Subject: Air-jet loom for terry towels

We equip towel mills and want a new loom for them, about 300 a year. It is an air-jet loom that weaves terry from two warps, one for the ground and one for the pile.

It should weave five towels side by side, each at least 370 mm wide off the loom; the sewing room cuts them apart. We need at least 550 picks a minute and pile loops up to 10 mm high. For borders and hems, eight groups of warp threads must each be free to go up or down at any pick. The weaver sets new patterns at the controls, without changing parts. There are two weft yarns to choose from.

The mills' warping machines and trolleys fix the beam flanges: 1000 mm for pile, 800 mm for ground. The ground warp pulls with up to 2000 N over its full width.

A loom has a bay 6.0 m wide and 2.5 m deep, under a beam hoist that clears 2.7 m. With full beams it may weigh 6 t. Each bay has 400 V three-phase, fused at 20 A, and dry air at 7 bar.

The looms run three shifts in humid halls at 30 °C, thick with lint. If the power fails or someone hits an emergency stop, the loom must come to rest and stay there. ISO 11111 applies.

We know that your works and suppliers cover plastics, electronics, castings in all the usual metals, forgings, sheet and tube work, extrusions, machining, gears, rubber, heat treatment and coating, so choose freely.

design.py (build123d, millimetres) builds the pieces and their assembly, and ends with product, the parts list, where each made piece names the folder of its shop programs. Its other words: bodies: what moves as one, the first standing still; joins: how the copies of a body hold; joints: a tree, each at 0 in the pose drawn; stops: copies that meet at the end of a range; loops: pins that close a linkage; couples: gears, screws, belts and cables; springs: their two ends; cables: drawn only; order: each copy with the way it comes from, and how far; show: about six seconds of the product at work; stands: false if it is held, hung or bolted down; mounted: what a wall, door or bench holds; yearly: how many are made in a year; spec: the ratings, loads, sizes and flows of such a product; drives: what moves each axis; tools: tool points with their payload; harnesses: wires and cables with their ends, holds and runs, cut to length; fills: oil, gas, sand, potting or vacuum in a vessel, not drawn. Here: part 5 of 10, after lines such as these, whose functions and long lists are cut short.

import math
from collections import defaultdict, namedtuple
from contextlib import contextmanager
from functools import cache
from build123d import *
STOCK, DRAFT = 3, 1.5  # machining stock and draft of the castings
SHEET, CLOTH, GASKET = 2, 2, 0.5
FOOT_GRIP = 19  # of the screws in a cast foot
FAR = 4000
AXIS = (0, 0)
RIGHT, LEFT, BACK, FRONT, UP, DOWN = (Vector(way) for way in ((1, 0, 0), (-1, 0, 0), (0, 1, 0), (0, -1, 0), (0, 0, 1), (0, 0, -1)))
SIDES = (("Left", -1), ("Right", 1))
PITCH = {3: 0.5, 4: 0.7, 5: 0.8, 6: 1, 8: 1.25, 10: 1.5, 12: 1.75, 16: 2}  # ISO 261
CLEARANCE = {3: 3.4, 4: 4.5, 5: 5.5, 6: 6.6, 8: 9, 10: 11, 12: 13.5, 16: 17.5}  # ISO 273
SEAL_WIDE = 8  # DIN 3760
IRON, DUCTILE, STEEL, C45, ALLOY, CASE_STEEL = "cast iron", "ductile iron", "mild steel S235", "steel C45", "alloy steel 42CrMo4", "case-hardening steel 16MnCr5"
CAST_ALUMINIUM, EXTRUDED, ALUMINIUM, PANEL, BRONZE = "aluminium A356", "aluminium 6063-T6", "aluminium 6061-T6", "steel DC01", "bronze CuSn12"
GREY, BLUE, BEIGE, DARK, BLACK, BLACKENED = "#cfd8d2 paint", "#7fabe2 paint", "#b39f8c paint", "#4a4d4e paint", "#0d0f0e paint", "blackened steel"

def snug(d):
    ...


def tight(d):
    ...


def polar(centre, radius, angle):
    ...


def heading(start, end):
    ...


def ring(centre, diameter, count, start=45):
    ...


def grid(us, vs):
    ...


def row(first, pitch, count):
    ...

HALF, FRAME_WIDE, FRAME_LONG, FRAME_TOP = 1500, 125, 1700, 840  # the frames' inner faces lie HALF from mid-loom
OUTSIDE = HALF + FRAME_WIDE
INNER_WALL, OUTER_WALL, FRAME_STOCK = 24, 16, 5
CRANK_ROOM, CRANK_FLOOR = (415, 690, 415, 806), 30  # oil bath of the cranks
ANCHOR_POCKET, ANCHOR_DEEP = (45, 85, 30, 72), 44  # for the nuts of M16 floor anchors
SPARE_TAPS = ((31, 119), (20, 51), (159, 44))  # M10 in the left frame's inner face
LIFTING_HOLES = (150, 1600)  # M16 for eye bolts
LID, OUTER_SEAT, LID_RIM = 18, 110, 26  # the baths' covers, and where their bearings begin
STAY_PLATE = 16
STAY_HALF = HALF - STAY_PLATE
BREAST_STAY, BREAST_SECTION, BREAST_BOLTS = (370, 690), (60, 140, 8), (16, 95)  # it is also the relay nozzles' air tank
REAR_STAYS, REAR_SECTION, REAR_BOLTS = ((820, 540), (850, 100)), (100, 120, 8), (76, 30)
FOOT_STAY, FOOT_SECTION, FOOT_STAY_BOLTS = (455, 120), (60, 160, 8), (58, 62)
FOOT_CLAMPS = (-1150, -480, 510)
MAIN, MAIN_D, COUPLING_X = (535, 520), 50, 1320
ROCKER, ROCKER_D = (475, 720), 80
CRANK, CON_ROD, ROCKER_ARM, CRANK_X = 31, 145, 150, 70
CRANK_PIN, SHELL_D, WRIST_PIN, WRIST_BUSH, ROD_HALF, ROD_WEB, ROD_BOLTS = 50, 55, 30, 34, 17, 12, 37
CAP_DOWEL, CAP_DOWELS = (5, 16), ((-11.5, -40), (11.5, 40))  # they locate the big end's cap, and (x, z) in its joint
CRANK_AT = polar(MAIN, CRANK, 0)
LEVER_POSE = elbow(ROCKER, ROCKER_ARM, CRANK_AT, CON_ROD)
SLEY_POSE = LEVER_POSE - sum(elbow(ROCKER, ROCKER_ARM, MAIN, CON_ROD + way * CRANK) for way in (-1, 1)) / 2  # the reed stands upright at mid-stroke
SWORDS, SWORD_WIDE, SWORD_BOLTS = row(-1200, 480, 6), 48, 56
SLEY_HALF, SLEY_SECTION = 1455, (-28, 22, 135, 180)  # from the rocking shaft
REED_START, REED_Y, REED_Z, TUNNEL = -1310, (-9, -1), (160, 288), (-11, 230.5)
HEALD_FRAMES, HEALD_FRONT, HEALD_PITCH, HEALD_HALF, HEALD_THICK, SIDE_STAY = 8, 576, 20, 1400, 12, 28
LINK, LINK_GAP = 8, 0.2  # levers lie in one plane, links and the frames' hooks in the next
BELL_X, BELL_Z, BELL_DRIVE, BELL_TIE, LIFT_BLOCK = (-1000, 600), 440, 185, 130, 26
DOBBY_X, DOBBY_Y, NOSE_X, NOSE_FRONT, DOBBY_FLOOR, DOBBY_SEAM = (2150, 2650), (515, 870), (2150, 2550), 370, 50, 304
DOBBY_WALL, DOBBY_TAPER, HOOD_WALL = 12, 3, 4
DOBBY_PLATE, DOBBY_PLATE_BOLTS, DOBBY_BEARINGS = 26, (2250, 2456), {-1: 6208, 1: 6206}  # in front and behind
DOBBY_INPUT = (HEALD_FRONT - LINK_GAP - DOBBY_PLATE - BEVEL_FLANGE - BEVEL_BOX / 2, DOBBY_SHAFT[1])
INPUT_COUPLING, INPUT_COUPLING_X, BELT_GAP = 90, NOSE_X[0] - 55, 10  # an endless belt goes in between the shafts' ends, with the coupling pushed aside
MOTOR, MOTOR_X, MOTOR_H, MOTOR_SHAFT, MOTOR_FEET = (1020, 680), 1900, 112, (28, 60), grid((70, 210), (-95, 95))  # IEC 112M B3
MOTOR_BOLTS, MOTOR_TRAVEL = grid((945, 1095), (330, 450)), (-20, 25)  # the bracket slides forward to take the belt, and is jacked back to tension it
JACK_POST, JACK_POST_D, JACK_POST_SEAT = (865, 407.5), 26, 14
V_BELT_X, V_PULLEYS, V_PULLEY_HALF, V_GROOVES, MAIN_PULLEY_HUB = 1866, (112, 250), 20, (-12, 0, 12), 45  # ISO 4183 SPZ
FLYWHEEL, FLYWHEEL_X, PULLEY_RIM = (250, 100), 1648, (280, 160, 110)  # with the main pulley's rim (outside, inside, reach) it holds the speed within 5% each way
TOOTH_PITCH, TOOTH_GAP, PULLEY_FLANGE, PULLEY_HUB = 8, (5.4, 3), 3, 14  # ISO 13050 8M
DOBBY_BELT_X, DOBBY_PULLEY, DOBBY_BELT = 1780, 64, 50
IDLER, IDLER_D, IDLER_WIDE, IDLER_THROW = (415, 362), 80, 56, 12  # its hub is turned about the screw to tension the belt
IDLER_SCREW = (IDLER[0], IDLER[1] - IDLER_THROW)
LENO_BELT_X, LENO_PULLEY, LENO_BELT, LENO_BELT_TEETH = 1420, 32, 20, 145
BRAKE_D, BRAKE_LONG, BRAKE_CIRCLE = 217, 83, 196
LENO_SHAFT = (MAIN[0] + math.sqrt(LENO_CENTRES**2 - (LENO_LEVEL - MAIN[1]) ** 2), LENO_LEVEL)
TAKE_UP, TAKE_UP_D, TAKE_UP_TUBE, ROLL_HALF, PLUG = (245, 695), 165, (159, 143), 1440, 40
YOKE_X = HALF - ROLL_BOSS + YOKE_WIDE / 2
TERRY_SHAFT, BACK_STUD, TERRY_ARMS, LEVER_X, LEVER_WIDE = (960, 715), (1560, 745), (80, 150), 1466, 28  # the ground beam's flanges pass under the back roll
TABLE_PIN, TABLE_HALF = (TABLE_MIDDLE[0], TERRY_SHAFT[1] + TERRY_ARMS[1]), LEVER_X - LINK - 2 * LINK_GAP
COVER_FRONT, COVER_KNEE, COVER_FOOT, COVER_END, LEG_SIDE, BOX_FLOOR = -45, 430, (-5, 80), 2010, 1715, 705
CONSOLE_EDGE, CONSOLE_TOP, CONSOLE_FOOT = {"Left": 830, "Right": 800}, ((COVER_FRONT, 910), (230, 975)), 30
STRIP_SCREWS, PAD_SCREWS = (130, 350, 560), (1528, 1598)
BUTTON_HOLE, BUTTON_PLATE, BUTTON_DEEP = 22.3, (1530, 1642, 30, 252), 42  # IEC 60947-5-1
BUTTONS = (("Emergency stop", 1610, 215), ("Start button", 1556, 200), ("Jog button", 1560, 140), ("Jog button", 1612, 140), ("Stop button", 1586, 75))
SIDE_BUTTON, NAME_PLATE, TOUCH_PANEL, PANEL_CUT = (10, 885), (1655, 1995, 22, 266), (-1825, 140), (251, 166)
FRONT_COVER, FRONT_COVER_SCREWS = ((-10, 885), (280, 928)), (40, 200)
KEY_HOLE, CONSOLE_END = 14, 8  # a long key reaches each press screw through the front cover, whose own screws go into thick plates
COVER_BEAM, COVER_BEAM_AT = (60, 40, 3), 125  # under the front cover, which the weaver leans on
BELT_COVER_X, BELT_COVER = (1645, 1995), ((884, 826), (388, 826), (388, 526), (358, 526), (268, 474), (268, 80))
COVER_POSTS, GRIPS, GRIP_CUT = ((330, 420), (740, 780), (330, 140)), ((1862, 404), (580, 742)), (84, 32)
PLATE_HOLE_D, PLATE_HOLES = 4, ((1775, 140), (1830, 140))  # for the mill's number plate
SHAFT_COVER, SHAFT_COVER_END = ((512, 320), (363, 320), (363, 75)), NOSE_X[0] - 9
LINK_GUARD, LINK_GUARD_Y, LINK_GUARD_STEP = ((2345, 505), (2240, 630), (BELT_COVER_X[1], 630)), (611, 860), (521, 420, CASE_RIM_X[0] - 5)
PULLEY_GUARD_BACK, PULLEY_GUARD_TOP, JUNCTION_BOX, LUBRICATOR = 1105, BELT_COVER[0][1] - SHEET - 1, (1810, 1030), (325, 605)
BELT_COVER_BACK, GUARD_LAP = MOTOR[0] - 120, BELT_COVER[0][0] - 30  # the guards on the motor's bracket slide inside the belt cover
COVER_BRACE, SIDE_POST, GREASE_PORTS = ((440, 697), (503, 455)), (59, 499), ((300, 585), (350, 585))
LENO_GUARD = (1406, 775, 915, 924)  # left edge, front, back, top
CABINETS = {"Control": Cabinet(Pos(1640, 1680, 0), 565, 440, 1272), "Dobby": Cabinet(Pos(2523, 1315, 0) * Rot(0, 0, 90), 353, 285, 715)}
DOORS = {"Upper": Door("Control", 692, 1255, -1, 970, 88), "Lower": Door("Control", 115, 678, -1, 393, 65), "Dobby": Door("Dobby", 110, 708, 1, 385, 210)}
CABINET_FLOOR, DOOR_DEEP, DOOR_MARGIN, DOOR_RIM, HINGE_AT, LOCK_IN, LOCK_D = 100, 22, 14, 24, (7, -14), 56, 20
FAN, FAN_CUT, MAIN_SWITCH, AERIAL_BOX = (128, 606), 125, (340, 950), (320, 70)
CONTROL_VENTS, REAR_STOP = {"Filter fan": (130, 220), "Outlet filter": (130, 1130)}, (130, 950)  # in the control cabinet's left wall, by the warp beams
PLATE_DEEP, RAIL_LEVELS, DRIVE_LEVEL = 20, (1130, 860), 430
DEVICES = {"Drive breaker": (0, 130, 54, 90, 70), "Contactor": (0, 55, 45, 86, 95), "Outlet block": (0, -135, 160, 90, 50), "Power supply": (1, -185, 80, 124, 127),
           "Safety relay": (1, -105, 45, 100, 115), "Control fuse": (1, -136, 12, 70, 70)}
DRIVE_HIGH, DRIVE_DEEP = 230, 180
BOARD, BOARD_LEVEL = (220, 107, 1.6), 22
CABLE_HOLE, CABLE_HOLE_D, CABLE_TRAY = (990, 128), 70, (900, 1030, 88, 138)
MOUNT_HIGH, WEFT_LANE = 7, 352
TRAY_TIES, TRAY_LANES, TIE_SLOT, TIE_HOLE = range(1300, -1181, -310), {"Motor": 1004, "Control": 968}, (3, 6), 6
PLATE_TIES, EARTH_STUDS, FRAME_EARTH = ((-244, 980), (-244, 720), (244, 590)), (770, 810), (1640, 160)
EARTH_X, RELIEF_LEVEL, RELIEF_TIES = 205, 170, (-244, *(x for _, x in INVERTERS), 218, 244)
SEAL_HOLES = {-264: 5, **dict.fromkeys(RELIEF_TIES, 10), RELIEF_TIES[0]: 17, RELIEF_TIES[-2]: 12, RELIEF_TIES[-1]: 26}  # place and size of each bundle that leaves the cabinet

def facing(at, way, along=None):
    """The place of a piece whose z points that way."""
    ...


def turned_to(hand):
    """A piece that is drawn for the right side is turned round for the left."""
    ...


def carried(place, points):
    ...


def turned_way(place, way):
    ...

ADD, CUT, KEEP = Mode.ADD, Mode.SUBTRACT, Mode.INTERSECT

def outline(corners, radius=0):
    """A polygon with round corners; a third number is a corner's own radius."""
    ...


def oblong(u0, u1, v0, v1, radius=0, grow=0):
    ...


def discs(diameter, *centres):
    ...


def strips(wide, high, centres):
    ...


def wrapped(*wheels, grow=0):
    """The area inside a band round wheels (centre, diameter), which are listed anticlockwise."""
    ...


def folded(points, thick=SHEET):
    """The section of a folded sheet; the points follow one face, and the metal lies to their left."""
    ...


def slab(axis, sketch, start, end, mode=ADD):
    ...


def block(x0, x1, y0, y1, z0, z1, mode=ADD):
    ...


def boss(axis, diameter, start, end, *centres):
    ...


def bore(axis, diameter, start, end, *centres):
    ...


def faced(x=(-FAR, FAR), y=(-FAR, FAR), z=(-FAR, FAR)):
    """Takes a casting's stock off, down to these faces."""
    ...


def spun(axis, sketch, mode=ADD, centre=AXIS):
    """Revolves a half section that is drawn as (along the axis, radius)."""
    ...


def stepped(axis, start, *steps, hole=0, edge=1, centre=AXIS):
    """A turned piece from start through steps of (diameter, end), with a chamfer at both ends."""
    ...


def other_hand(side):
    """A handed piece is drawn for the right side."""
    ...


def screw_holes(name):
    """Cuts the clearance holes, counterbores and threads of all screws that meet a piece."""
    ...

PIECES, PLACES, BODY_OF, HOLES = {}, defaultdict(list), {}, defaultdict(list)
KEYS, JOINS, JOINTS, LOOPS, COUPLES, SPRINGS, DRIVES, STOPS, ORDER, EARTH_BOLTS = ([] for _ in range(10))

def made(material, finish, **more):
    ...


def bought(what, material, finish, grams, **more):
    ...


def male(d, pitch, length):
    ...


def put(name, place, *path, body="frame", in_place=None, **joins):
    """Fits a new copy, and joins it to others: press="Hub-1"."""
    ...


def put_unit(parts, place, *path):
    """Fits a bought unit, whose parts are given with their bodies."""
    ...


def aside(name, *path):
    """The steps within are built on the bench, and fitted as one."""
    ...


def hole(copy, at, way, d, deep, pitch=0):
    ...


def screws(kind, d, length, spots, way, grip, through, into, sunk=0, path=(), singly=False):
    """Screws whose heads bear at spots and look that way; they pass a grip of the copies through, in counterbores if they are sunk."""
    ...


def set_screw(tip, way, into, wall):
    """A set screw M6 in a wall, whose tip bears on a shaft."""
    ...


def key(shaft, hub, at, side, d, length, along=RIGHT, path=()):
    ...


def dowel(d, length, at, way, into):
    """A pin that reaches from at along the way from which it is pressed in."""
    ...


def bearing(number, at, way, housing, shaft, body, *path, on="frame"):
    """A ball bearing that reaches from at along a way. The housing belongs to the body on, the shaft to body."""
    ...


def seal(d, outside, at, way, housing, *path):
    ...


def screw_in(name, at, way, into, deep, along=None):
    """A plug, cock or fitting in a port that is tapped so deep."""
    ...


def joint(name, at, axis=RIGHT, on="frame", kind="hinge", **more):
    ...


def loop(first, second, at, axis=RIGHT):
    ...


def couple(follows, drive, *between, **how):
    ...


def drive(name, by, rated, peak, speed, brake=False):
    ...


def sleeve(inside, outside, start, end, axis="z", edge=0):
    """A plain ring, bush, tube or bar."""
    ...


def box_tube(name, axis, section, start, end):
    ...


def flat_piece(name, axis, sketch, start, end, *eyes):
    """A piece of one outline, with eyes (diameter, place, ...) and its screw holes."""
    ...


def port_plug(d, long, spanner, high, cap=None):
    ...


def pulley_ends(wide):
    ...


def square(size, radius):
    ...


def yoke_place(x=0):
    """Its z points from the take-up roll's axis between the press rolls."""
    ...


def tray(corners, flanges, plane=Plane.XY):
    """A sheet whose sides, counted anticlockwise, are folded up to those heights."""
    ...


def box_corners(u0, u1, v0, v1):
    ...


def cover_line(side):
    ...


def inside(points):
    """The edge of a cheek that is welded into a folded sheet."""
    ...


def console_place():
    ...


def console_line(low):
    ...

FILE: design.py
@made(PANEL, GREY)
def make_left_cover_side():
    return flat_piece("Left cover side", "x", outline(inside([*console_line(COVER_FOOT[1]), *cover_line("Left")[1:]])), 0, SHEET)


@made(PANEL, GREY)
def make_right_cover_side():
    _, (back, _), _, ledge, knee, foot = BELT_COVER
    with BuildPart() as side:
        slab("x", outline([*inside(cover_line("Right")), *((y - 1, z + 1) for y, z in (foot, knee, ledge, (back, ledge[1]))), (back - 1, CONSOLE_EDGE["Right"])]), -SHEET, 0)
        slab("x", wrapped(((135, 425), 44), ((135, 455), 44)), -SHEET, 0, CUT)
        screw_holes("Right cover side")
    return side.part


@made(PANEL, GREY)
def make_cover_strip():
    corners = [*inside(cover_line("Right")), (24, COVER_FOOT[1]), (24, 590), (COVER_FRONT + 14, 590), (COVER_FRONT + 14, CONSOLE_EDGE["Right"])]
    return flat_piece("Cover strip", "x", outline(corners), -SHEET / 2, SHEET / 2)


@made("acetal (POM)", "black plastic")
def make_cover_pad():
    """It keeps the cover's foot from drumming on the frame."""
    return flat_piece("Cover pad", "z", oblong(PAD_SCREWS[0] - 12, PAD_SCREWS[1] + 12, -10, 10), SHEET, SHEET + 12)


@made(PANEL, GREY)
def make_console_cheek():
    return flat_piece("Console cheek", "x", outline(inside([*console_line(BOX_FLOOR + SHEET), (COVER_FRONT, BOX_FLOOR), (100, BOX_FLOOR)])), -SHEET, 0, (BUTTON_HOLE, SIDE_BUTTON))


@made(STEEL, BLUE)
def make_console_end():
    return flat_piece("Console end", "x", outline(inside([*console_line(FRAME_TOP + 5), (COVER_FRONT, FRAME_TOP + 5)])), -CONSOLE_END / 2, CONSOLE_END / 2)


def console(side):
    hand, back = dict(SIDES)[side], CONSOLE_TOP[1][0]
    with BuildPart() as piece:
        slab("x", folded([(back + CONSOLE_FOOT, FRAME_TOP + SHEET), *console_line(FRAME_TOP + SHEET), (COVER_FRONT, CONSOLE_EDGE[side])]), hand * HALF, hand * COVER_END)
        extrude(console_place() * discs(BUTTON_HOLE, *((hand * x, v) for _, x, v in BUTTONS)), 2 * SHEET, both=True, mode=CUT)
        if side == "Left":
            extrude(console_place() * strips(*PANEL_CUT, [TOUCH_PANEL]), 2 * SHEET, both=True, mode=CUT)
        screw_holes(f"{side} console")
    return piece.part


@made(PANEL, BLUE)
def make_left_console():
    return console("Left")


@made(PANEL, BLUE)
def make_right_console():
    return console("Right")


def front_cover_place():
    return Pos(0, *FRONT_COVER[0]) * Rot(heading(*FRONT_COVER) + 180, 0, 0)


def temple_cover(side):
    with BuildPart() as cover:
        tray(box_corners(-HALF, HALF, -math.dist(*FRONT_COVER), 0), (16, 28, 30, 28))
        faced((0, HALF))  # two halves, butt-welded and ground flush, as the laser takes 2500
        bore("z", KEY_HOLE, 0, SHEET, Axis(front_cover_place().inverse() * yoke_place(YOKE_X)).intersect(Plane.XY))
        other_hand(side)
        screw_holes(f"Front cover {side.lower()} half")
    return cover.part


@made(PANEL, BLUE)
def make_front_cover_left_half():
    return temple_cover("Left")


@made(PANEL, BLUE)
def make_front_cover_right_half():
    return temple_cover("Right")


@made(STEEL, BLUE)
def make_cover_beam():
    return box_tube("Cover beam", "x", COVER_BEAM, 3 * SHEET - HALF, HALF - 3 * SHEET)


@made(PANEL, BLUE)
def make_nozzle_cover():
    with BuildPart() as cover:
        slab("y", folded([(-HALF, FRAME_TOP + 6), (-HALF, CONSOLE_TOP[1][1]), (-OUTSIDE, CONSOLE_TOP[1][1])]), CONSOLE_TOP[1][0], 350)
        slab("x", oblong(288, 336, FRAME_TOP - 20, FRAME_TOP + 45, 12), -HALF - SHEET, SHEET - HALF, CUT)  # cable gate
    return cover.part


@made("aluminium 5052-H32", BLACK)
def make_button_plate():
    return flat_piece("Button plate", "z", oblong(*BUTTON_PLATE, 4), -0.5, 0.5, (BUTTON_HOLE, *((x, v) for _, x, v in BUTTONS)))


@made("aluminium 5052-H32", "#dfe8ea paint")
def make_name_plate():
    return flat_piece("Name plate", "z", oblong(*NAME_PLATE, 4), 0, 1)


def button(cap, high):
    with BuildPart() as piece:
        spun("z", outline([(-BUTTON_DEEP, 0), (-BUTTON_DEEP, BUTTON_HOLE / 2), (0, BUTTON_HOLE / 2), (0, 15), (high / 2, 15, 1), (high / 2, cap / 2), (high, cap / 2, high / 4), (high, 0)]))
    return piece.part


@bought("emergency stop button 22, mushroom 40, two break contacts, 24 V, with fixing clip", "PA6", "#e0281e plastic", 60)
def make_emergency_stop():
    return button(42, 44)


@bought("yellow collar 44 for an emergency stop", "PA6", "#e8b018 plastic", 8)
def make_stop_collar():
    return sleeve(30, 44, 0, 20, edge=1)


@bought("push button 22, mushroom, red, 24 V, with fixing clip", "PA6", "#e0281e plastic", 40)
def make_stop_button():
    return button(46, 20)


@bought("push button 22, green, 24 V, with fixing clip", "PA6", "#2c9a58 plastic", 30)
def make_start_button():
    return button(24, 18)


@bought("push button 22, black, 24 V, with fixing clip", "PA6", "black plastic", 30)
def make_jog_button():
    return button(24, 18)


TOUCH_SCREEN = "touch panel 10 inch, 24 V, 14 W, CAN, each side with a fixing clip"


@bought(TOUCH_SCREEN, "ABS", "#33383a plastic", 1100)
def make_touch_panel_housing():
    with BuildPart() as housing:
        slab("z", strips(*PANEL_CUT, [AXIS]), -40, 0)
        slab("z", oblong(-140, 140, -100, 100, 8), 0, 9)
        slab("z", oblong(-123.5, 123.5, -83.5, 83.5), 7, 9, CUT)
    return housing.part


@bought(TOUCH_SCREEN, "glass", "#c6d0c8 paint", 200)
def make_touch_panel_screen():
    return flat_piece("Touch panel screen", "z", oblong(-122, 122, -82, 82), 7, 9)


@made(PANEL, GREY)
def make_belt_cover():
    with BuildPart() as cover:
        slab("x", folded(BELT_COVER), *BELT_COVER_X)
        slab("y", strips(*GRIP_CUT, GRIPS[:1]), 0, BELT_COVER[-1][0] + SHEET, CUT)
        block(0, LEG_SIDE - SHEET, 0, BELT_COVER[1][0] + SHEET, 0, BELT_COVER[2][1] + 16, CUT)  # it lifts past the chain
        bore("y", PLATE_HOLE_D, 0, BELT_COVER[-1][0] + SHEET, *PLATE_HOLES)
        screw_holes("Belt cover")
    return cover.part


@made(PANEL, GREY)
def make_belt_cover_side():
    """Its gate straddles the dobby's shaft and rods."""
    foot = COVER_FOOT[1]
    with BuildPart() as side:
        slab("x", outline([*inside(BELT_COVER), (440, foot), (440, 270, 20), (770, 270, 20), (770, foot), (BELT_COVER[0][0], foot)]), -SHEET, 0)
        slab("x", strips(*GRIP_CUT, GRIPS[1:]), -SHEET, 0, CUT)
        screw_holes("Belt cover side")
    return side.part

def cover_post(name, face):
    with BuildPart() as post:
        stepped("x", -OUTER_WALL, (tight(12), 0), (20, face - SHEET - OUTSIDE))
        screw_holes(name)
    return post.part


@made(STEEL, "zinc steel")
def make_cover_post():
    return cover_post("Cover post", BELT_COVER_X[1])


@made(STEEL, "zinc steel")
def make_side_post():
    return cover_post("Side post", LEG_SIDE)


@bought("recessed grip 124 x 48", "PA6", "black plastic", 40)
def make_cover_grip():
    with BuildPart() as grip:
        slab("z", oblong(-62, 62, -24, 24, 16), 0, 3)
        slab("z", strips(*GRIP_CUT, [AXIS]), -22, 0)
        slab("z", oblong(-39, 39, -13, 13, 6), -20, 3, CUT)
        screw_holes("Cover grip")
    return grip.part


@made(PANEL, GREY)
def make_shaft_cover():
    return flat_piece("Shaft cover", "x", folded(SHAFT_COVER), BELT_COVER_X[1], SHAFT_COVER_END)


@made(PANEL, GREY)
def make_link_guard():
    return flat_piece("Link guard", "y", folded(LINK_GUARD), *LINK_GUARD_Y)


def link_guard_outline(low):
    """It follows the dobby's hood."""
    _, level, end = LINK_GUARD_STEP
    return outline([*inside(LINK_GUARD), (BELT_COVER_X[1], low), (end, low), (end, level - 10), (2170, level - 10), (2170, level + 10), (2277, 456)])


@made(PANEL, GREY)
def make_link_guard_front():
    (front, level, end), back, low = LINK_GUARD_STEP, LINK_GUARD_Y[0], SHAFT_COVER[0][1]
    with BuildPart() as guard:
        slab("x", folded([(back, LINK_GUARD[1][1]), (back, level), (front, level), (front, low)]), BELT_COVER_X[1], LINK_GUARD[0][0])
        slab("y", link_guard_outline(low), 0, FAR, KEEP)
        block(end, FAR, 0, front + 12, 0, FAR, CUT)
        screw_holes("Link guard front")
    return guard.part


@made(PANEL, GREY)
def make_link_guard_back():
    return flat_piece("Link guard back", "y", link_guard_outline(COVER_FOOT[1]), LINK_GUARD_Y[1] - SHEET, LINK_GUARD_Y[1])


@made(PANEL, GREY)
def make_pulley_guard():
    """Its cheek straddles the motor's shaft."""
    top, seat, side = PULLEY_GUARD_TOP, MOTOR[1] - MOTOR_H + SHEET, MOTOR_X - 3
    with BuildPart() as guard:
        slab("x", folded([(PULLEY_GUARD_BACK + 30, seat), (PULLEY_GUARD_BACK, seat), (PULLEY_GUARD_BACK, top), (GUARD_LAP, top)]), BELT_COVER_X[0], side - 3 * SHEET)
        slab("y", folded([(side, seat + 3), (side, top), (side - 5 * SHEET, top)]), GUARD_LAP, PULLEY_GUARD_BACK - 3 * SHEET)
        slab("x", wrapped((MOTOR, 66), ((MOTOR[0], 0), 66)), side - SHEET, side, CUT)
        screw_holes("Pulley guard")
    return guard.part


@made(PANEL, GREY)
def make_belt_cover_back():
    side = BELT_COVER_X[1] - 2 * SHEET
    with BuildPart() as back:
        slab("z", folded([(side, GUARD_LAP), (side, BELT_COVER_BACK), (OUTSIDE + SHEET, BELT_COVER_BACK)]), 95, PULLEY_GUARD_TOP)
        slab("y", oblong(0, MOTOR_X, 532, FAR, 10), 0, FAR, CUT)  # the V-belt's way, under the pulley guard
        slab("y", oblong(0, OUTSIDE + JACK_POST_D, JACK_POST[1] - 10, JACK_POST[1] + 10, 5), 0, FAR, CUT)
        screw_holes("Belt cover back")
    return back.part


@made(STEEL, GREY)
def make_cover_brace():
    """It keeps the belt cover's side from drumming."""
    return flat_piece("Cover brace", "x", wrapped(*((spot, 24) for spot in COVER_BRACE)), -LINK, 0)


@made(PANEL, GREY)
def make_leno_guard():
    """It lies over the leno belt's upper pulley."""
    left, front, back, top = LENO_GUARD
    with BuildPart() as guard:
        slab("y", folded([(HALF + 36, FRAME_TOP + SHEET), (HALF + 6, FRAME_TOP + SHEET), (HALF + 6, top), (left, top)]), front, back - 3 * SHEET)
        slab("x", folded([(back, LENO_SHAFT[1] - 55), (back, top), (back - 5 * SHEET, top)]), left, TABLE_HALF - 6)
        screw_holes("Leno guard")
    return guard.part


def lugged_box(name, wide, high, deep):
    """A case that stands on z = 0, with a fixing lug at two ends."""
    with BuildPart() as case:
        slab("z", oblong(-wide / 2, wide / 2, -high / 2, high / 2, 4), 0, deep)
        slab("z", oblong(-wide / 4, wide / 4, -high / 2 - 18, high / 2 + 18, 4), 0, 3)
        screw_holes(name)
    return case.part


@bought("junction box 80 x 80 x 45 with the motor's thermistor relay", "ABS", "#1c2440 plastic", 220)
def make_junction_box():
    return lugged_box("Junction box", 80, 80, 45)


@bought("grease pump 24 V, 18 W, with cartridge and two metered push-in outlets 6", "aluminium", "#17603a paint", 1400)
def make_lubricator():
    with BuildPart() as pump:
        add(lugged_box("Lubricator", 90, 70, 95))
        stepped("y", 30, (70, 120), edge=4, centre=(0, 55))
    return pump.part


# ================================================================ Cabinets, boards and services
def cabinet_shell(which):
    _, wide, deep, high = CABINETS[which]
    with BuildPart() as shell:
        slab("z", folded([(wide, SHEET), (wide, deep), (0, deep), (0, SHEET)]), 0, high - SHEET)
        if which == "Dobby":
            slab("x", strips(120, 6, grid([deep / 2], row(160, 16, 8))), wide - SHEET, wide, CUT)  # the fan's air leaves here
            slab("x", strips(FAN_CUT, FAN_CUT, [FAN]), 0, SHEET, CUT)
            slab("y", oblong(wide / 2 - 70, wide / 2 + 70, -20, 70, 12), deep - SHEET, deep, CUT)  # cable gate
        else:
            slab("x", strips(FAN_CUT, FAN_CUT, CONTROL_VENTS.values()), 0, SHEET, CUT)
            slab("x", oblong(160, 240, -20, 70, 12), wide - SHEET, wide, CUT)
        screw_holes(f"{which} cabinet")
    return shell.part


def door_span(name, inset=0):
    door = DOORS[name]
    return DOOR_MARGIN + inset, CABINETS[door.cabinet].wide - DOOR_MARGIN - inset, door.low + inset, door.high - inset


def lock_at(name):
    door = DOORS[name]
    return LOCK_IN if door.hinged > 0 else CABINETS[door.cabinet].wide - LOCK_IN, door.lock


def cabinet_front(which):
    _, wide, _, high = CABINETS[which]
    with BuildPart() as front:
        block(0, wide, 0, SHEET, 0, high - SHEET)
        for name in (name for name, door in DOORS.items() if door.cabinet == which):
            slab("y", oblong(*door_span(name, DOOR_RIM), 8), 0, SHEET, CUT)
        if which == "Control":
            slab("y", oblong(25, wide - 25, -20, 70, 12), 0, SHEET, CUT)  # cable gate
    return front.part


def cabinet_roof(which):
    return flat_piece(f"{which} cabinet roof", "z", oblong(0, CABINETS[which].wide, 0, CABINETS[which].deep, SHEET), -SHEET, 0)


def cable_slot(which):
    _, wide, deep, _ = CABINETS[which]
    return (12, wide - 12, deep - 62, deep - 12) if which == "Control" else (wide / 2 - 130, wide / 2 + 130, deep - 150, deep - 50)


def cabinet_floor(which):
    (_, wide, deep, _), (left, right, front, back) = CABINETS[which], cable_slot(which)
    with BuildPart() as floor:
        slab("z", oblong(0, wide, 0, deep, SHEET, -SHEET), CABINET_FLOOR, CABINET_FLOOR + SHEET)
        slab("z", oblong(left, right, front, back, 10), 0, FAR, CUT)
        screw_holes(f"{which} cabinet floor")
    return floor.part


def cabinet_door(name):
    x0, x1, z0, z1 = door_span(name)
    with BuildPart() as door:
        tray(box_corners(z0, z1, x0, x1), [DOOR_DEEP - 4] * 4, Plane((0, -DOOR_DEEP, 0), UP, BACK))
        bore("y", LOCK_D, -DOOR_DEEP, 0, lock_at(name))
    return door.part


def door_seal(name):
    """As the shut door squeezes it, from 28 to 20."""
    with BuildPart() as strip:
        slab("y", oblong(*door_span(name, 8), 14), SHEET - DOOR_DEEP, 0)
        slab("y", oblong(*door_span(name, 18), 4), SHEET - DOOR_DEEP, 0, CUT)
    return strip.part


@made(PANEL, GREY)
def make_control_cabinet():
    return cabinet_shell("Control")


@made(PANEL, GREY)
def make_control_cabinet_front():
    return cabinet_front("Control")


@made(PANEL, GREY)
def make_control_cabinet_roof():
    return cabinet_roof("Control")


@made(PANEL, GREY)
def make_control_cabinet_floor():
    return cabinet_floor("Control")


@made(PANEL, BEIGE)
def make_dobby_cabinet():
    return cabinet_shell("Dobby")


@made(PANEL, BEIGE)
def make_dobby_cabinet_front():
    return cabinet_front("Dobby")


@made(PANEL, BEIGE)
def make_dobby_cabinet_roof():
    return cabinet_roof("Dobby")


@made(PANEL, BEIGE)
def make_dobby_cabinet_floor():
    return cabinet_floor("Dobby")


@made(PANEL, BLUE)
def make_control_door():
    return cabinet_door("Lower")


@made(PANEL, BEIGE)
def make_dobby_door():
    return cabinet_door("Dobby")


@bought("foam door seal 10 x 28, self-adhesive, 2100 long", "foam", "black rubber", 60)
def make_control_door_seal():
    return door_seal("Lower")


@bought("foam door seal 10 x 28, self-adhesive, 1750 long", "foam", "black rubber", 50)
def make_dobby_door_seal():
    return door_seal("Dobby")


HINGE = "weld-on hinge 12 x 50"


@bought(HINGE, STEEL, GREY, 35)
def make_hinge_pin_leaf():
    with BuildPart() as leaf:
        stepped("z", -25, (12, 0), (6, 25.1), (10, 27), edge=0.5)
        block(-3, 3, 0, -HINGE_AT[1], -24, -1)
    return leaf.part


@bought(HINGE, STEEL, GREY, 20)
def make_hinge_eye_leaf():
    with BuildPart() as leaf:
        boss("z", 12, 0.05, 25.05)
        block(0, DOOR_MARGIN - HINGE_AT[0], -3, 3, 1, 24)
        bore("z", 6.1, 0, 26)
    return leaf.part


@bought("housing of a quarter-turn lock 20, with fixing clip", "zinc", "chrome", 50)
def make_door_lock():
    with BuildPart() as lock:
        stepped("y", -DOOR_DEEP - 5, (28, -DOOR_DEEP), (LOCK_D, SHEET - 0.05), hole=9.1, edge=0.5)
    return lock.part


@bought("spindle of a quarter-turn lock with tongue 32", STEEL, "zinc steel", 35)
def make_lock_tongue():
    with BuildPart() as tongue:
        boss("y", 9, -DOOR_DEEP - 5.05, SHEET)
        slab("y", oblong(-8, 32, -8, 8, 7), SHEET, SHEET + 4)
        screw_holes("Lock tongue")
    return tongue.part


def filter_grille(deep):
    with BuildPart() as grille:
        slab("z", square(148, 4), 0, 8)
        slab("z", square(FAN_CUT, 0), -deep, 0)
        slab("z", strips(128, 6, grid([0], row(-60, 12, 11))), 2, 8, CUT)
    return grille.part


@bought("filter fan 148, 24 V, 6 W, 55 m3/h, each side with a fixing clip", "ABS", "#c9c6b0 plastic", 450)
def make_filter_fan():
    return filter_grille(55)


@bought("outlet filter 148, each side with a fixing clip", "ABS", "#c9c6b0 plastic", 150)
def make_outlet_filter():
    return filter_grille(22)


@bought("blanking plug for a hole of 40, with fixing clip", "PA6", "#a08c7a plastic", 8)
def make_roof_plug():
    with BuildPart() as plug:
        stepped("z", -8, (40, 0), (48, 2), edge=0.5)
    return plug.part


@bought("cable entry seal 555 x 70 x 20, pierced and slit, self-adhesive", "foam", "black rubber", 70)
def make_cable_seal():
    """It shuts the slot in the control cabinet's floor round each cable."""
    _, wide, deep, _ = CABINETS["Control"]
    with BuildPart() as foam:
        slab("z", oblong(5, wide - 5, deep - 74, deep - 4), 0, 20)
        for x, d in SEAL_HOLES.items():
            bore("z", d + 4, 0, 20, (wide / 2 + x, deep - SHEET - PLATE_DEEP - d / 2))
    return foam.part


@bought("radio module 180 x 60 x 60 with aerial, RS-485, 24 V", "ABS", GREY, 350)
def make_aerial_box():
    with BuildPart() as box:
        slab("z", oblong(-90, 90, -30, 30, 4), 0, 60)
        stepped("z", 58, (12, 72), (5, 125))
        screw_holes("Aerial box")
    return box.part


@bought("main switch 3-pole, 32 A, 400 V, for a hole of 22", "PA6", "grey plastic", 250)
def make_isolator():
    return flat_piece("Isolator", "z", oblong(-28, 28, -36, 36, 3), -SHEET - 62, -SHEET)


@bought("handle of a main switch, lockable", "PA6", "#33383a plastic", 60, threads=male(22, 1, 14))
def make_main_switch():
    with BuildPart() as handle:
        stepped("z", -14, (22, 0), (56, 8))
        slab("z", oblong(-7, 7, -30, 30, 5), 7, 26)
    return handle.part


@made("galvanised steel DX51D", "zinc steel")
def make_mounting_plate():
    with BuildPart() as plate:
        tray(box_corners(-260, 260, -1235, 30 - RELIEF_LEVEL), (0, PLATE_DEEP, 0, PLATE_DEEP), Plane(AXIS, RIGHT, DOWN))
        slab("z", strips(*TIE_SLOT, [(x + way * 5, z) for x, z in (*PLATE_TIES, *grid(RELIEF_TIES, [RELIEF_LEVEL])) for way in (-1, 1)]), -SHEET, 0, CUT)
        screw_holes("Mounting plate")
    return plate.part


@made(STEEL, "steel")
def make_earth_bar():
    """Welded behind the mounting plate, it gives both earth bolts a full thread."""
    return flat_piece("Earth bar", "z", oblong(EARTH_X - 12, EARTH_X + 12, EARTH_STUDS[0] - 15, EARTH_STUDS[1] + 15, 3), -SHEET - LINK, -SHEET)


def top_hat_rail(name, long):
    side = [(13.5, 0), (13.5, 6.5), (17.5, 6.5), (17.5, 7.5), (12.5, 7.5), (12.5, 1)]  # IEC 60715
    return flat_piece(name, "x", outline([*side, *((-y, z) for y, z in side[::-1])]), -long / 2, long / 2)


@bought("top-hat rail 35 x 7.5, 480 long", STEEL, "zinc steel", 160)
def make_long_rail():
    return top_hat_rail("Long rail", 480)


@bought("top-hat rail 35 x 7.5, 230 long", STEEL, "zinc steel", 80)
def make_short_rail():
    return top_hat_rail("Short rail", 230)


def rail_device(name):
    _, _, wide, high, deep = DEVICES[name]
    side = [(17.5, 7.5), (17.5, 3), (high / 2, 3), (high / 2, 0.75 * deep), (22.5, 0.75 * deep), (22.5, deep)]
    return flat_piece(name, "x", outline([*side, *((-y, z) for y, z in side[::-1])]), -wide / 2, wide / 2)


@bought("circuit breaker 3-pole, C20, 400 V, with rail clip", "PA6", "white plastic", 360)
def make_drive_breaker():
    return rail_device("Drive breaker")


@bought("contactor 3-pole, 25 A, 400 V, coil 24 V, with rail clip", "PA6", "grey plastic", 520)
def make_contactor():
    return rail_device("Contactor")


@bought("distribution block 400 V with eight fused outlets of 10 A and earth terminals, with rail clip", "PA6", "grey plastic", 600)
def make_outlet_block():
    return rail_device("Outlet block")


@bought("power supply 400 V to 24 V, 20 A, fused, with rail clip", "aluminium", "aluminium", 1100)
def make_power_supply():
    return rail_device("Power supply")


@bought("safety relay for emergency stops, 24 V, four safety contacts of 5 A DC-13, with rail clip", "PA6", "yellow plastic", 260)
def make_safety_relay():
    return rail_device("Safety relay")


@bought("fuse terminal 2 A, 24 V, with return terminal, two outlets and rail clip", "PA6", "grey plastic", 40)
def make_control_fuse():
    return rail_device("Control fuse")


@bought("inverter 4 kW, 400 V, CAN", "ABS", "#33383a plastic", 2600)
def make_inverter():
    return lugged_box("Inverter", 108, DRIVE_HIGH, DRIVE_DEEP)


@bought("servo drive 3 kW, 400 V, CAN", "ABS", "#33383a plastic", 2400)
def make_terry_drive():
    return lugged_box("Terry drive", 90, DRIVE_HIGH, DRIVE_DEEP)


@bought("servo drive 1.5 kW, 400 V, CAN", "ABS", "#33383a plastic", 1600)
def make_servo_drive():
    return lugged_box("Servo drive", 60, DRIVE_HIGH, DRIVE_DEEP)


@bought("board carrier 107 x 220, each end with a board stop and a rail clip", "PVC", "green plastic", 180)
def make_board_carrier():
    edge, top = BOARD[1] / 2, BOARD_LEVEL + BOARD[2]
    side = [(17.5, 7.5), (17.5, 3), (edge + 3, 3), (edge + 3, top + 2), (edge - 1, top + 2), (edge - 1, top), (edge, top), (edge, BOARD_LEVEL), (edge - 1, BOARD_LEVEL), (edge - 1, 11)]
    return flat_piece("Board carrier", "x", outline([*side, *((-y, z) for y, z in side[::-1])]), -BOARD[0] / 2, BOARD[0] / 2)


def pin_x(terminals, net):
    return next(x + pitch * (nets.index(net) - (len(nets) - 1) / 2) for pitch, x, _, nets in terminals.values() if net in nets)


@made("FR4", "green plastic")
def make_controller_board():
    return flat_piece("Controller board", "z", strips(*BOARD[:2], [AXIS]), 0, BOARD[2])


@made("FR4", "green plastic")
def make_driver_board():
    return flat_piece("Driver board", "z", strips(*BOARD[:2], [AXIS]), 0, BOARD[2])


@made("galvanised steel DX51D", "zinc steel")
def make_cable_tray():
    front, back, sole, top = CABLE_TRAY
    with BuildPart() as channel:
        block(20 - STAY_HALF, STAY_HALF - 20, *CABLE_TRAY)
        block(-HALF, HALF, front + SHEET, back - SHEET, sole + SHEET, top, CUT)
        slab("z", discs(TIE_HOLE, *[(x, y + way * 6) for x, y in grid(TRAY_TIES, TRAY_LANES.values()) for way in (-1, 1)]), 0, FAR, CUT)
        screw_holes("Cable tray")
    return channel.part


@bought("air service unit G3/4: shut-off cock, filter and two regulators with gauges, 10 bar", "aluminium", "aluminium", 2400)
def make_air_service_unit():
    with BuildPart() as unit:
        add(lugged_box("Air service unit", 70, 200, 80))
        for along in (-66, 0, 66):
            stepped("x", -130 if along > 0 else -30, (52, 0), (40, 85), edge=4, centre=(along, 42))
        boss("z", 44, 0, 100, (0, 0), (0, 66))
    return unit.part


@bought("valve block with five solenoid valves for main nozzles and suction jet, 24 V, 8 W each, push-in 6", "aluminium", "aluminium", 900)
def make_valve_block():
    return lugged_box("Valve block", 70, 72, 46)


@bought("push-in fitting G1/2 for tube 16, with strainer", "brass C360", "chrome", 70, threads=male(20.955, 1.814, 6))
def make_hose_fitting():
    with BuildPart() as fitting:
        add(port_plug(20.955, 6, 24, 12, (22, 26)))
        for start, stop in ((-6, 23), (25, 26)):
            bore("z", 12, start, stop)
        slab("z", discs(4, *ring(AXIS, 7.5, 5, 0)), 23, 25, CUT)
    return fitting.part


@bought("safety valve G1/4, set to 8 bar", "brass C360", "brass", 60, threads=male(13.157, 1.337, 7))
def make_relief_valve():
    return port_plug(13.157, 7, 17, 10, (15, 42))


@bought("drain cock G1/4 for condensate, 16 bar", "brass C360", "brass", 40, threads=male(13.157, 1.337, 7))
def make_drain_cock():
    return port_plug(13.157, 7, 17, 10, (20, 24))


# ================================================================ Wiring
@bought("cable tie mount 20 with stud M6", "PA6", "black plastic", 3, threads=male(6, 1, 9))
def make_cable_mount():
    with BuildPart() as mount:
        stepped("z", -9, (6, 0), (20, MOUNT_HIGH), edge=0.5)
        block(-4, 4, -10, 10, 2, 4.5, CUT)
    return mount.part


@bought("cable gland M20x1.5, oil-tight, for 8 to 13", "PA6", "black plastic", 10, threads=male(20, 1.5, 10))
def make_cable_gland():
    with BuildPart() as gland:
        add(port_plug(20, 10, 24, 6, (22, 22)))
        bore("z", 13, -10, 22)
    return gland.part


# ================================================================ Assembly: frame and beat-up
SLEY_PLACE = Pos(0, *ROCKER) * Rot(SLEY_POSE, 0, 0)
SLEY_UP, SLEY_FRONT = (Vector(turned_way(SLEY_PLACE, way)) for way in (UP, FRONT))


def weld_stay(name, centre):
    stay = put(name, (0, *centre))
    for _, hand in SIDES:
        put(f"{name} plate", Pos(hand * HALF, *centre) * turned_to(hand), RIGHT * hand * 40, weld=stay)
    return stay


def bolt_stays(side, hand):
    light, heavy = ("Cap screw", 12, 40), ("Hex bolt", 16, 45)
    for name, number, centre, (u, v), bolt in (("Breast", 0, BREAST_STAY, BREAST_BOLTS, light), ("Foot", 0, FOOT_STAY, FOOT_STAY_BOLTS, heavy),
                                               ("Rear", 0, REAR_STAYS[0], REAR_BOLTS, heavy), ("Rear", 2, REAR_STAYS[1], REAR_BOLTS, heavy)):
        for y, z in grid((-u, u), (-v, v)):
            screws(*bolt, [(hand * STAY_HALF, centre[0] + y, centre[1] + z)], LEFT * hand, STAY_PLATE, f"{name} stay plate-{number + 1 + (hand > 0)}", f"{side} frame-1", path=[BACK * y])


def fit_side_frame(side, hand, *path):
    """A frame comes with the seals and inner bearings of its crank bath."""
    with aside(f"{side} frame", *path):
        frame = put(f"{side} frame", (hand * HALF, 0, 0))
        for centre, d, number, shaft, body in ((MAIN, 50, 6210, f"{side} crankshaft-1", "main shaft"), (ROCKER, 70, 6212, "Rocking shaft-1", "sley")):
            seal(d, d + 30, (hand * HALF, *centre), RIGHT * hand, frame, LEFT * hand * 20)
            bearing(number, (hand * (HALF + SEAL_WIDE), *centre), RIGHT * hand, frame, shaft, body, RIGHT * hand * 160)
        bearing(6208, (hand * HALF, *TERRY_SHAFT), RIGHT * hand, frame, f"Terry journal-{1 + (hand > 0)}", "terry shaft", LEFT * hand * 30)
        bearing(6208, (hand * (HALF + SEAL_WIDE), *TAKE_UP), RIGHT * hand, frame, f"{side} take-up journal-1", "take-up roll", RIGHT * hand * 160)
        seal(50, 70, (hand * HALF, *TAKE_UP), RIGHT * hand, frame, LEFT * hand * 20)
    x = hand * (HALF + sum(ANCHOR_POCKET[:2]) / 2)
    for y in (ANCHOR_DEEP / 2, FRAME_LONG - ANCHOR_DEEP / 2):
        hole(frame, (x, y, 0), DOWN, CLEARANCE[16], ANCHOR_POCKET[2] + 1)
    for spot in SPARE_TAPS * (hand < 0):
        hole(frame, (-HALF, *spot), RIGHT, 10, 16, PITCH[10])
    for y in LIFTING_HOLES:
        hole(frame, (x, y, FRAME_TOP), UP, 16, 28, PITCH[16])


def fit_stays():
    with aside("foot stay", RIGHT * 20, UP * 900):
        stay = weld_stay("Foot stay", FOOT_STAY)
        flange = FOOT_STAY[1] - FOOT_SECTION[1] / 2 + FOOT_SECTION[2]
        for x in FOOT_CLAMPS:
            clamp = put("Foot clamp", (x, FOOT_STAY[0], 0), DOWN * 40)
            screws("Hex bolt", 12, 25, [(x + way * 32, FOOT_STAY[0] - 12, flange) for way in (-1, 1)], UP, FOOT_SECTION[2], stay, clamp)
        web = FOOT_STAY[0] + FOOT_SECTION[0] / 2 - FOOT_SECTION[2]
        for x in BELL_X:
            cheek = put("Front cheek", (x, 0, 0), BACK * 100)
            screws("Hex bolt", 12, 25, [(x, web, z) for z in (112, 165)], FRONT, FOOT_SECTION[2], stay, cheek)
            put("Lever shaft", (x, HEALD_FRONT, BELL_Z), BACK * 40, press=cheek)
    for number, centre in enumerate(REAR_STAYS, 1):
        with aside(f"rear stay {number}", BACK * 1100):
            weld_stay("Rear stay", centre)
    with aside("breast stay", UP * 400):
        dress_breast_stay(weld_stay("Breast stay", BREAST_STAY))
    put("Rocking shaft", SLEY_PLACE, RIGHT * 200, body="sley")


def lid_spots(room, rim):
    """The screws all round a bath, closest along its oily lower edge, and its two dowels."""
    front, back, low, high = (edge + way * rim / 2 for edge, way in zip(room, (-1, 1, -1, 1)))
    middle, step_up = (front + back) / 2, (high - low) / 8
    return [(middle, low), *grid((front, back), (low + step_up, low + 5.5 * step_up)), (middle, high)], [(front, low + 3 * step_up), (back, low + 7 * step_up)]


def seat_lid(gasket, cover, frame, hand, spots):
    """Two dowels and the gasket, ahead of a bath's cover."""
    out = RIGHT * hand
    for spot in spots:
        dowel(8, 30, (hand * (OUTSIDE - 14), *spot), out, frame)
    sheet = put(gasket, (hand * (OUTSIDE + GASKET / 2), 0, 0), out * 300)
    for spot in spots:
        for copy, level, d, deep in ((frame, OUTSIDE, 8, 17), (sheet, OUTSIDE + GASKET, CLEARANCE[8], GASKET), (cover, OUTSIDE + LID, 8, LID)):
            hole(copy, (hand * level, *spot), out, d, deep)
    return sheet


def fit_crank(side, hand):
    """Crankshaft, rod and lever go into the bath together; the cover follows with the outer bearings."""
    x, out, body = hand * (HALF + CRANK_X), RIGHT * hand, f"{side.lower()} connecting rod"
    wrist = polar(ROCKER, ROCKER_ARM, LEVER_POSE)
    rod_place, lever_place = Pos(x, *CRANK_AT) * Rot(heading(CRANK_AT, wrist), 0, 0), Pos(x, *ROCKER) * Rot(LEVER_POSE, 0, 0)
    along = Vector(turned_way(rod_place, BACK))
    key("Rocking shaft-1", f"Rocker lever-{1 + (hand > 0)}", (x, *ROCKER), turned_way(lever_place, BACK), 60, 56)
    with aside(f"{side} crank", out * 400):
        shaft = put(f"{side} crankshaft", (hand * HALF, *MAIN), body="main shaft")
        for turn, way in ((0, along), (180, -along)):
            put("Big end shell", rod_place * Rot(turn, 0, 0), way * 120, body=body)
        rod = put("Connecting rod", rod_place, along * 120, body=body)
        put("Wrist bush", facing((x - 15, *wrist), RIGHT), out * 50, body=body, press=rod)
        (d, long), pins = CAP_DOWEL, carried(rod_place, [(u, 0, v) for u, v in CAP_DOWELS])
        for pin in pins:
            dowel(d, long, Vector(pin) + along * long / 2, -along, rod)
        cap = put("Connecting rod cap", rod_place, -along * 120, body=body)
        for pin, (copy, way) in grid(pins, ((rod, -along), (cap, along))):
            hole(copy, pin, way, d, long / 2 + 2)
        screws("Cap screw", 10, 45, carried(rod_place, [(0, -22, way * ROD_BOLTS) for way in (-1, 1)]), -along, 22, cap, rod)
        lever = put("Rocker lever", lever_place, along * 100, body="sley", press="Rocking shaft-1")
        put("Wrist pin", (x, *wrist), RIGHT * 90, body="sley", press=lever)
    face, (spots, pins) = hand * (OUTSIDE + LID), lid_spots(CRANK_ROOM, LID_RIM)
    gasket = seat_lid("Crank gasket", f"{side} crank cover-1", f"{side} frame-1", hand, pins)
    with aside(f"{side} crank cover", out * 320):
        cover = put(f"{side} crank cover", (hand * HALF, 0, 0))
        bearing(6210, (hand * (HALF + OUTER_SEAT), *MAIN), out, cover, shaft, "main shaft", -out * 40)
        bearing(6212, (hand * (HALF + OUTER_SEAT), *ROCKER), out, cover, "Rocking shaft-1", "sley", -out * 40)
        seal(50, 80, (face - hand, *MAIN), -out, cover, out * 20)
        for name, spot in (("Filler plug", (640, 775)), ("Oil sight glass", (670, 470)), ("Drain plug", (650, 432))):
            screw_in(name, (face, *spot), out, cover, LID)
    screws("Cap screw", 10, 30, [(face - hand * 8, *spot) for spot in spots], out, LID - 8, [cover, gasket], f"{side} frame-1", sunk=8)
    joint(body, (x, *CRANK_AT), on="main shaft")
    loop(body, "sley", (x, *wrist))


def fit_beat_up():
    joint("main shaft", (0, *MAIN))
    joint("sley", (0, *ROCKER))
    fit_crank(*SIDES[0])
    with aside("main shaft", RIGHT * 70):
        shaft = put("Main shaft", (0, *MAIN), body="main shaft")
        for side, hand in SIDES:
            put("Shaft coupling", (hand * (COUPLING_X - BELT_GAP / 2), *MAIN), RIGHT * hand * 100, body="main shaft", clamp=(shaft, f"{side} crankshaft-1"))
    pulley = put("Leno drive pulley", (LENO_BELT_X, *MAIN), BACK * 120, UP * 500, body="main shaft", press="Right crankshaft-1")
    fit_crank(*SIDES[1])
    set_screw((LENO_BELT_X + pulley_ends(LENO_BELT)[1] - PULLEY_HUB / 2, MAIN[0] + snug(MAIN_D) / 2, MAIN[1]), BACK, pulley, 10)
    for x in SWORDS:
        place = SLEY_PLACE * Pos(x, 0, 0)
        sword = put("Sword", place, SLEY_UP * 200, body="sley", clamp="Rocking shaft-1")
        weight = put("Counterweight", place, -SLEY_UP * 45, BACK * 200, body="sley")
        screws("Cap screw", 10, 45, carried(place, [(0, way * SWORD_BOLTS, 22) for way in (-1, 1)]), SLEY_UP, 23, sword, weight, sunk=6)
    sley = put("Sley", SLEY_PLACE, SLEY_UP * 200, body="sley")
    for number, x in enumerate(SWORDS, 1):
        screws("Cap screw", 6, 45, carried(SLEY_PLACE, [(x + way * 13, -18.5, SLEY_SECTION[2] + 33) for way in (-1, 1)]), SLEY_UP, 33, sley, f"Sword-{number}", sunk=13)
    put("Reed", SLEY_PLACE, SLEY_UP * 100, body="sley")
    set_screw(carried(SLEY_PLACE, [(REED_START + 15, REED_Y[0], REED_Z[0] + 10)])[0], SLEY_FRONT, sley, REED_Y[0] - SLEY_SECTION[0])  # it locates the reed against the nozzles
    wedge = put("Reed wedge", SLEY_PLACE, SLEY_UP * 25, body="sley")
    screws("Cap screw", 5, 30, carried(SLEY_PLACE, [(x, 4.2, SLEY_SECTION[3] + 1) for x in row(-1275, 300, 10)]), SLEY_UP, 21, wedge, sley)


# ================================================================ Assembly: main drive and shedding
def fit_toothed_pulley(name, x, centre, wide, shaft, body, reach):
    start, _ = pulley_ends(wide)
    with aside(name, RIGHT * reach):
        pulley = put(name, (x, *centre), body=body, press=shaft)
        for at, way in ((start, LEFT), (-start - PULLEY_FLANGE, RIGHT)):
            put(f"{name} flange", (x + at, *centre), way * 30, body=body, press=pulley)
    return pulley


def fit_end_washer(at, way, shaft, name="Pulley washer"):
    washer = put(name, facing(at, way), way * 20, body=BODY_OF[shaft])
    screws("Hex bolt", 10, 25, [Vector(at) + way * 6], way, 7, [], shaft)
    return washer


def fit_main_drive():
    face, left, right = -OUTSIDE - LID, "Left crankshaft-1", "Right crankshaft-1"
    key(left, "Brake rotor-1", (face - 25, *MAIN), BACK, 40, 40)
    brake, rotor = put_unit({"Brake body": "frame", "Brake rotor": "main shaft"}, (face, *MAIN), LEFT * 140)
    screws("Cap screw", 8, 95, [(face - BRAKE_LONG, *spot) for spot in ring(MAIN, BRAKE_CIRCLE, 3, 60)], LEFT, BRAKE_LONG, brake, "Left crank cover-1")
    encoder, hub = put_unit({"Encoder housing": "frame", "Encoder hub": "main shaft"}, (face - BRAKE_LONG, *MAIN), LEFT * 60)
    screws("Button screw", 5, 10, [(face - BRAKE_LONG - 1, *spot) for spot in ring(MAIN, 102, 2, 0)], LEFT, 1, encoder, brake)
    JOINS.extend([[rotor, left, "press"], [hub, left, "clamp"]])
    bearing(6206, (OUTSIDE, *DOBBY_INPUT), LEFT, "Right frame-1", "Dobby input shaft-1", "dobby input", RIGHT * 40)
    shaft = put("Dobby input shaft", (OUTSIDE, *DOBBY_INPUT), RIGHT * 300, body="dobby input")
    key(right, "Flywheel-1", (FLYWHEEL_X + FLYWHEEL[1] / 2, *MAIN), BACK, MAIN_D, 63)
    put("Flywheel", (FLYWHEEL_X, *MAIN), RIGHT * 300, body="main shaft", press=right)
    key(right, "Dobby drive pulley-1", (DOBBY_BELT_X + 7, *MAIN), BACK, 45, 63)
    driver = put("Dobby drive pulley", (DOBBY_BELT_X, *MAIN), RIGHT * 200, body="main shaft", press=right)
    key(shaft, "Dobby pulley-1", (DOBBY_BELT_X + 7, *DOBBY_INPUT), UP, 40, 63)
    pulley = put("Dobby pulley", (DOBBY_BELT_X, *DOBBY_INPUT), RIGHT * 700, body="dobby input", press=shaft)
    joint("dobby input", (OUTSIDE, *DOBBY_INPUT))
    put("Input coupling", (INPUT_COUPLING_X, *DOBBY_INPUT), RIGHT * INPUT_COUPLING, body="dobby input", clamp=(shaft, "Modulator shaft-1"))
    put("Idler post", (OUTSIDE, *IDLER_SCREW), RIGHT * 20, FRONT * 200)
    hub, roller = put_unit({"Idler hub": "frame", "Idler roller": "belt idler"}, (DOBBY_BELT_X, *IDLER), RIGHT * 150)
    head = (DOBBY_BELT_X + IDLER_WIDE / 2 + 2, *IDLER_SCREW)
    screws("Cap screw", 12, 200, [head], RIGHT, head[0] - OUTSIDE, hub, "Right frame-1")
    joint("belt idler", (DOBBY_BELT_X, *IDLER))
    belt = put("Dobby belt", (DOBBY_BELT_X, *MAIN), in_place="wound")
    couple("dobby input", "main shaft", pulley, driver, belt=belt)
    couple("belt idler", "main shaft", roller, driver, belt=belt)
    key(right, "Main pulley-1", (V_BELT_X + 9, *MAIN), BACK, 45, 63)
    put("Main pulley", (V_BELT_X, *MAIN), RIGHT * 120, body="main shaft", press=right)
    fit_end_washer((V_BELT_X + MAIN_PULLEY_HUB, *MAIN), RIGHT, right)


def fit_motor():
    x, front = OUTSIDE + JACK_POST_D / 2, BELT_COVER_BACK
    hole("Right frame-1", (OUTSIDE, *JACK_POST), RIGHT, JACK_POST_SEAT, OUTER_WALL - 2)
    post = put("Jack post", (OUTSIDE, *JACK_POST), RIGHT * 30, press="Right frame-1")
    with aside("motor bracket", BACK * 900):
        bracket = put("Motor bracket", (OUTSIDE, MOTOR[0], 0))
        spots = [(x, front - SHEET, 365), (MOTOR_X + 40, front - SHEET, MOTOR[1] - MOTOR_H - 14)]
        screws("Button screw", 6, 12, spots, FRONT, SHEET, put("Belt cover back", (0, 0, 0), FRONT * 60), bracket)
    screws("Hex bolt", 12, 80, [(x, front - 80, JACK_POST[1])], FRONT, 0, [], post)
    screws("Cap screw", 12, 40, [(OUTSIDE + FOOT_GRIP, *spot) for spot in MOTOR_BOLTS], RIGHT, FOOT_GRIP, bracket, "Right frame-1")
    with aside("main motor", UP * 400):
        motor = put_unit({"Main motor housing": "frame", "Main motor shaft": "main motor"}, (MOTOR_X, *MOTOR))
        key(motor[1], "Motor pulley-1", (MOTOR_X - MOTOR_SHAFT[1] / 2, *MOTOR), UP, MOTOR_SHAFT[0], 40)
        pulley = put("Motor pulley", (V_BELT_X, *MOTOR), LEFT * 80, body="main motor", press=motor[1])
        fit_end_washer((MOTOR_X - MOTOR_SHAFT[1] - 1, *MOTOR), LEFT, motor[1])
    screws("Cap screw", 10, 30, [(MOTOR_X + x, MOTOR[0] + y, MOTOR[1] - MOTOR_H + 14) for x, y in MOTOR_FEET], UP, 14, motor[0], bracket)
    joint("main motor", (MOTOR_X, *MOTOR))
    couple("main motor", "main shaft", pulley, "Main pulley-1", belt=put("V-belt", (V_BELT_X, *MAIN), in_place="wound"))
    drive("main shaft", motor, 56, 140, 3870, brake=True)


def bolt_dobby_plate(plate, y):
    screws("Cap screw", 10, 30, [(x, y, DOBBY_FLOOR + DOBBY_WALL + FOOT_GRIP) for x in DOBBY_PLATE_BOLTS], UP, FOOT_GRIP, plate, "Dobby case-1", path=[RIGHT * 30, UP * 400])

def dobby_flank(y, z):
    """A place on the right flank of the dobby's nose, and the way that it looks."""
    return (NOSE_X[1] - (DOBBY_SEAM + STOCK - z) * math.tan(math.radians(DOBBY_TAPER)), y, z), turned_way(Rot(0, DOBBY_TAPER, 0), RIGHT)
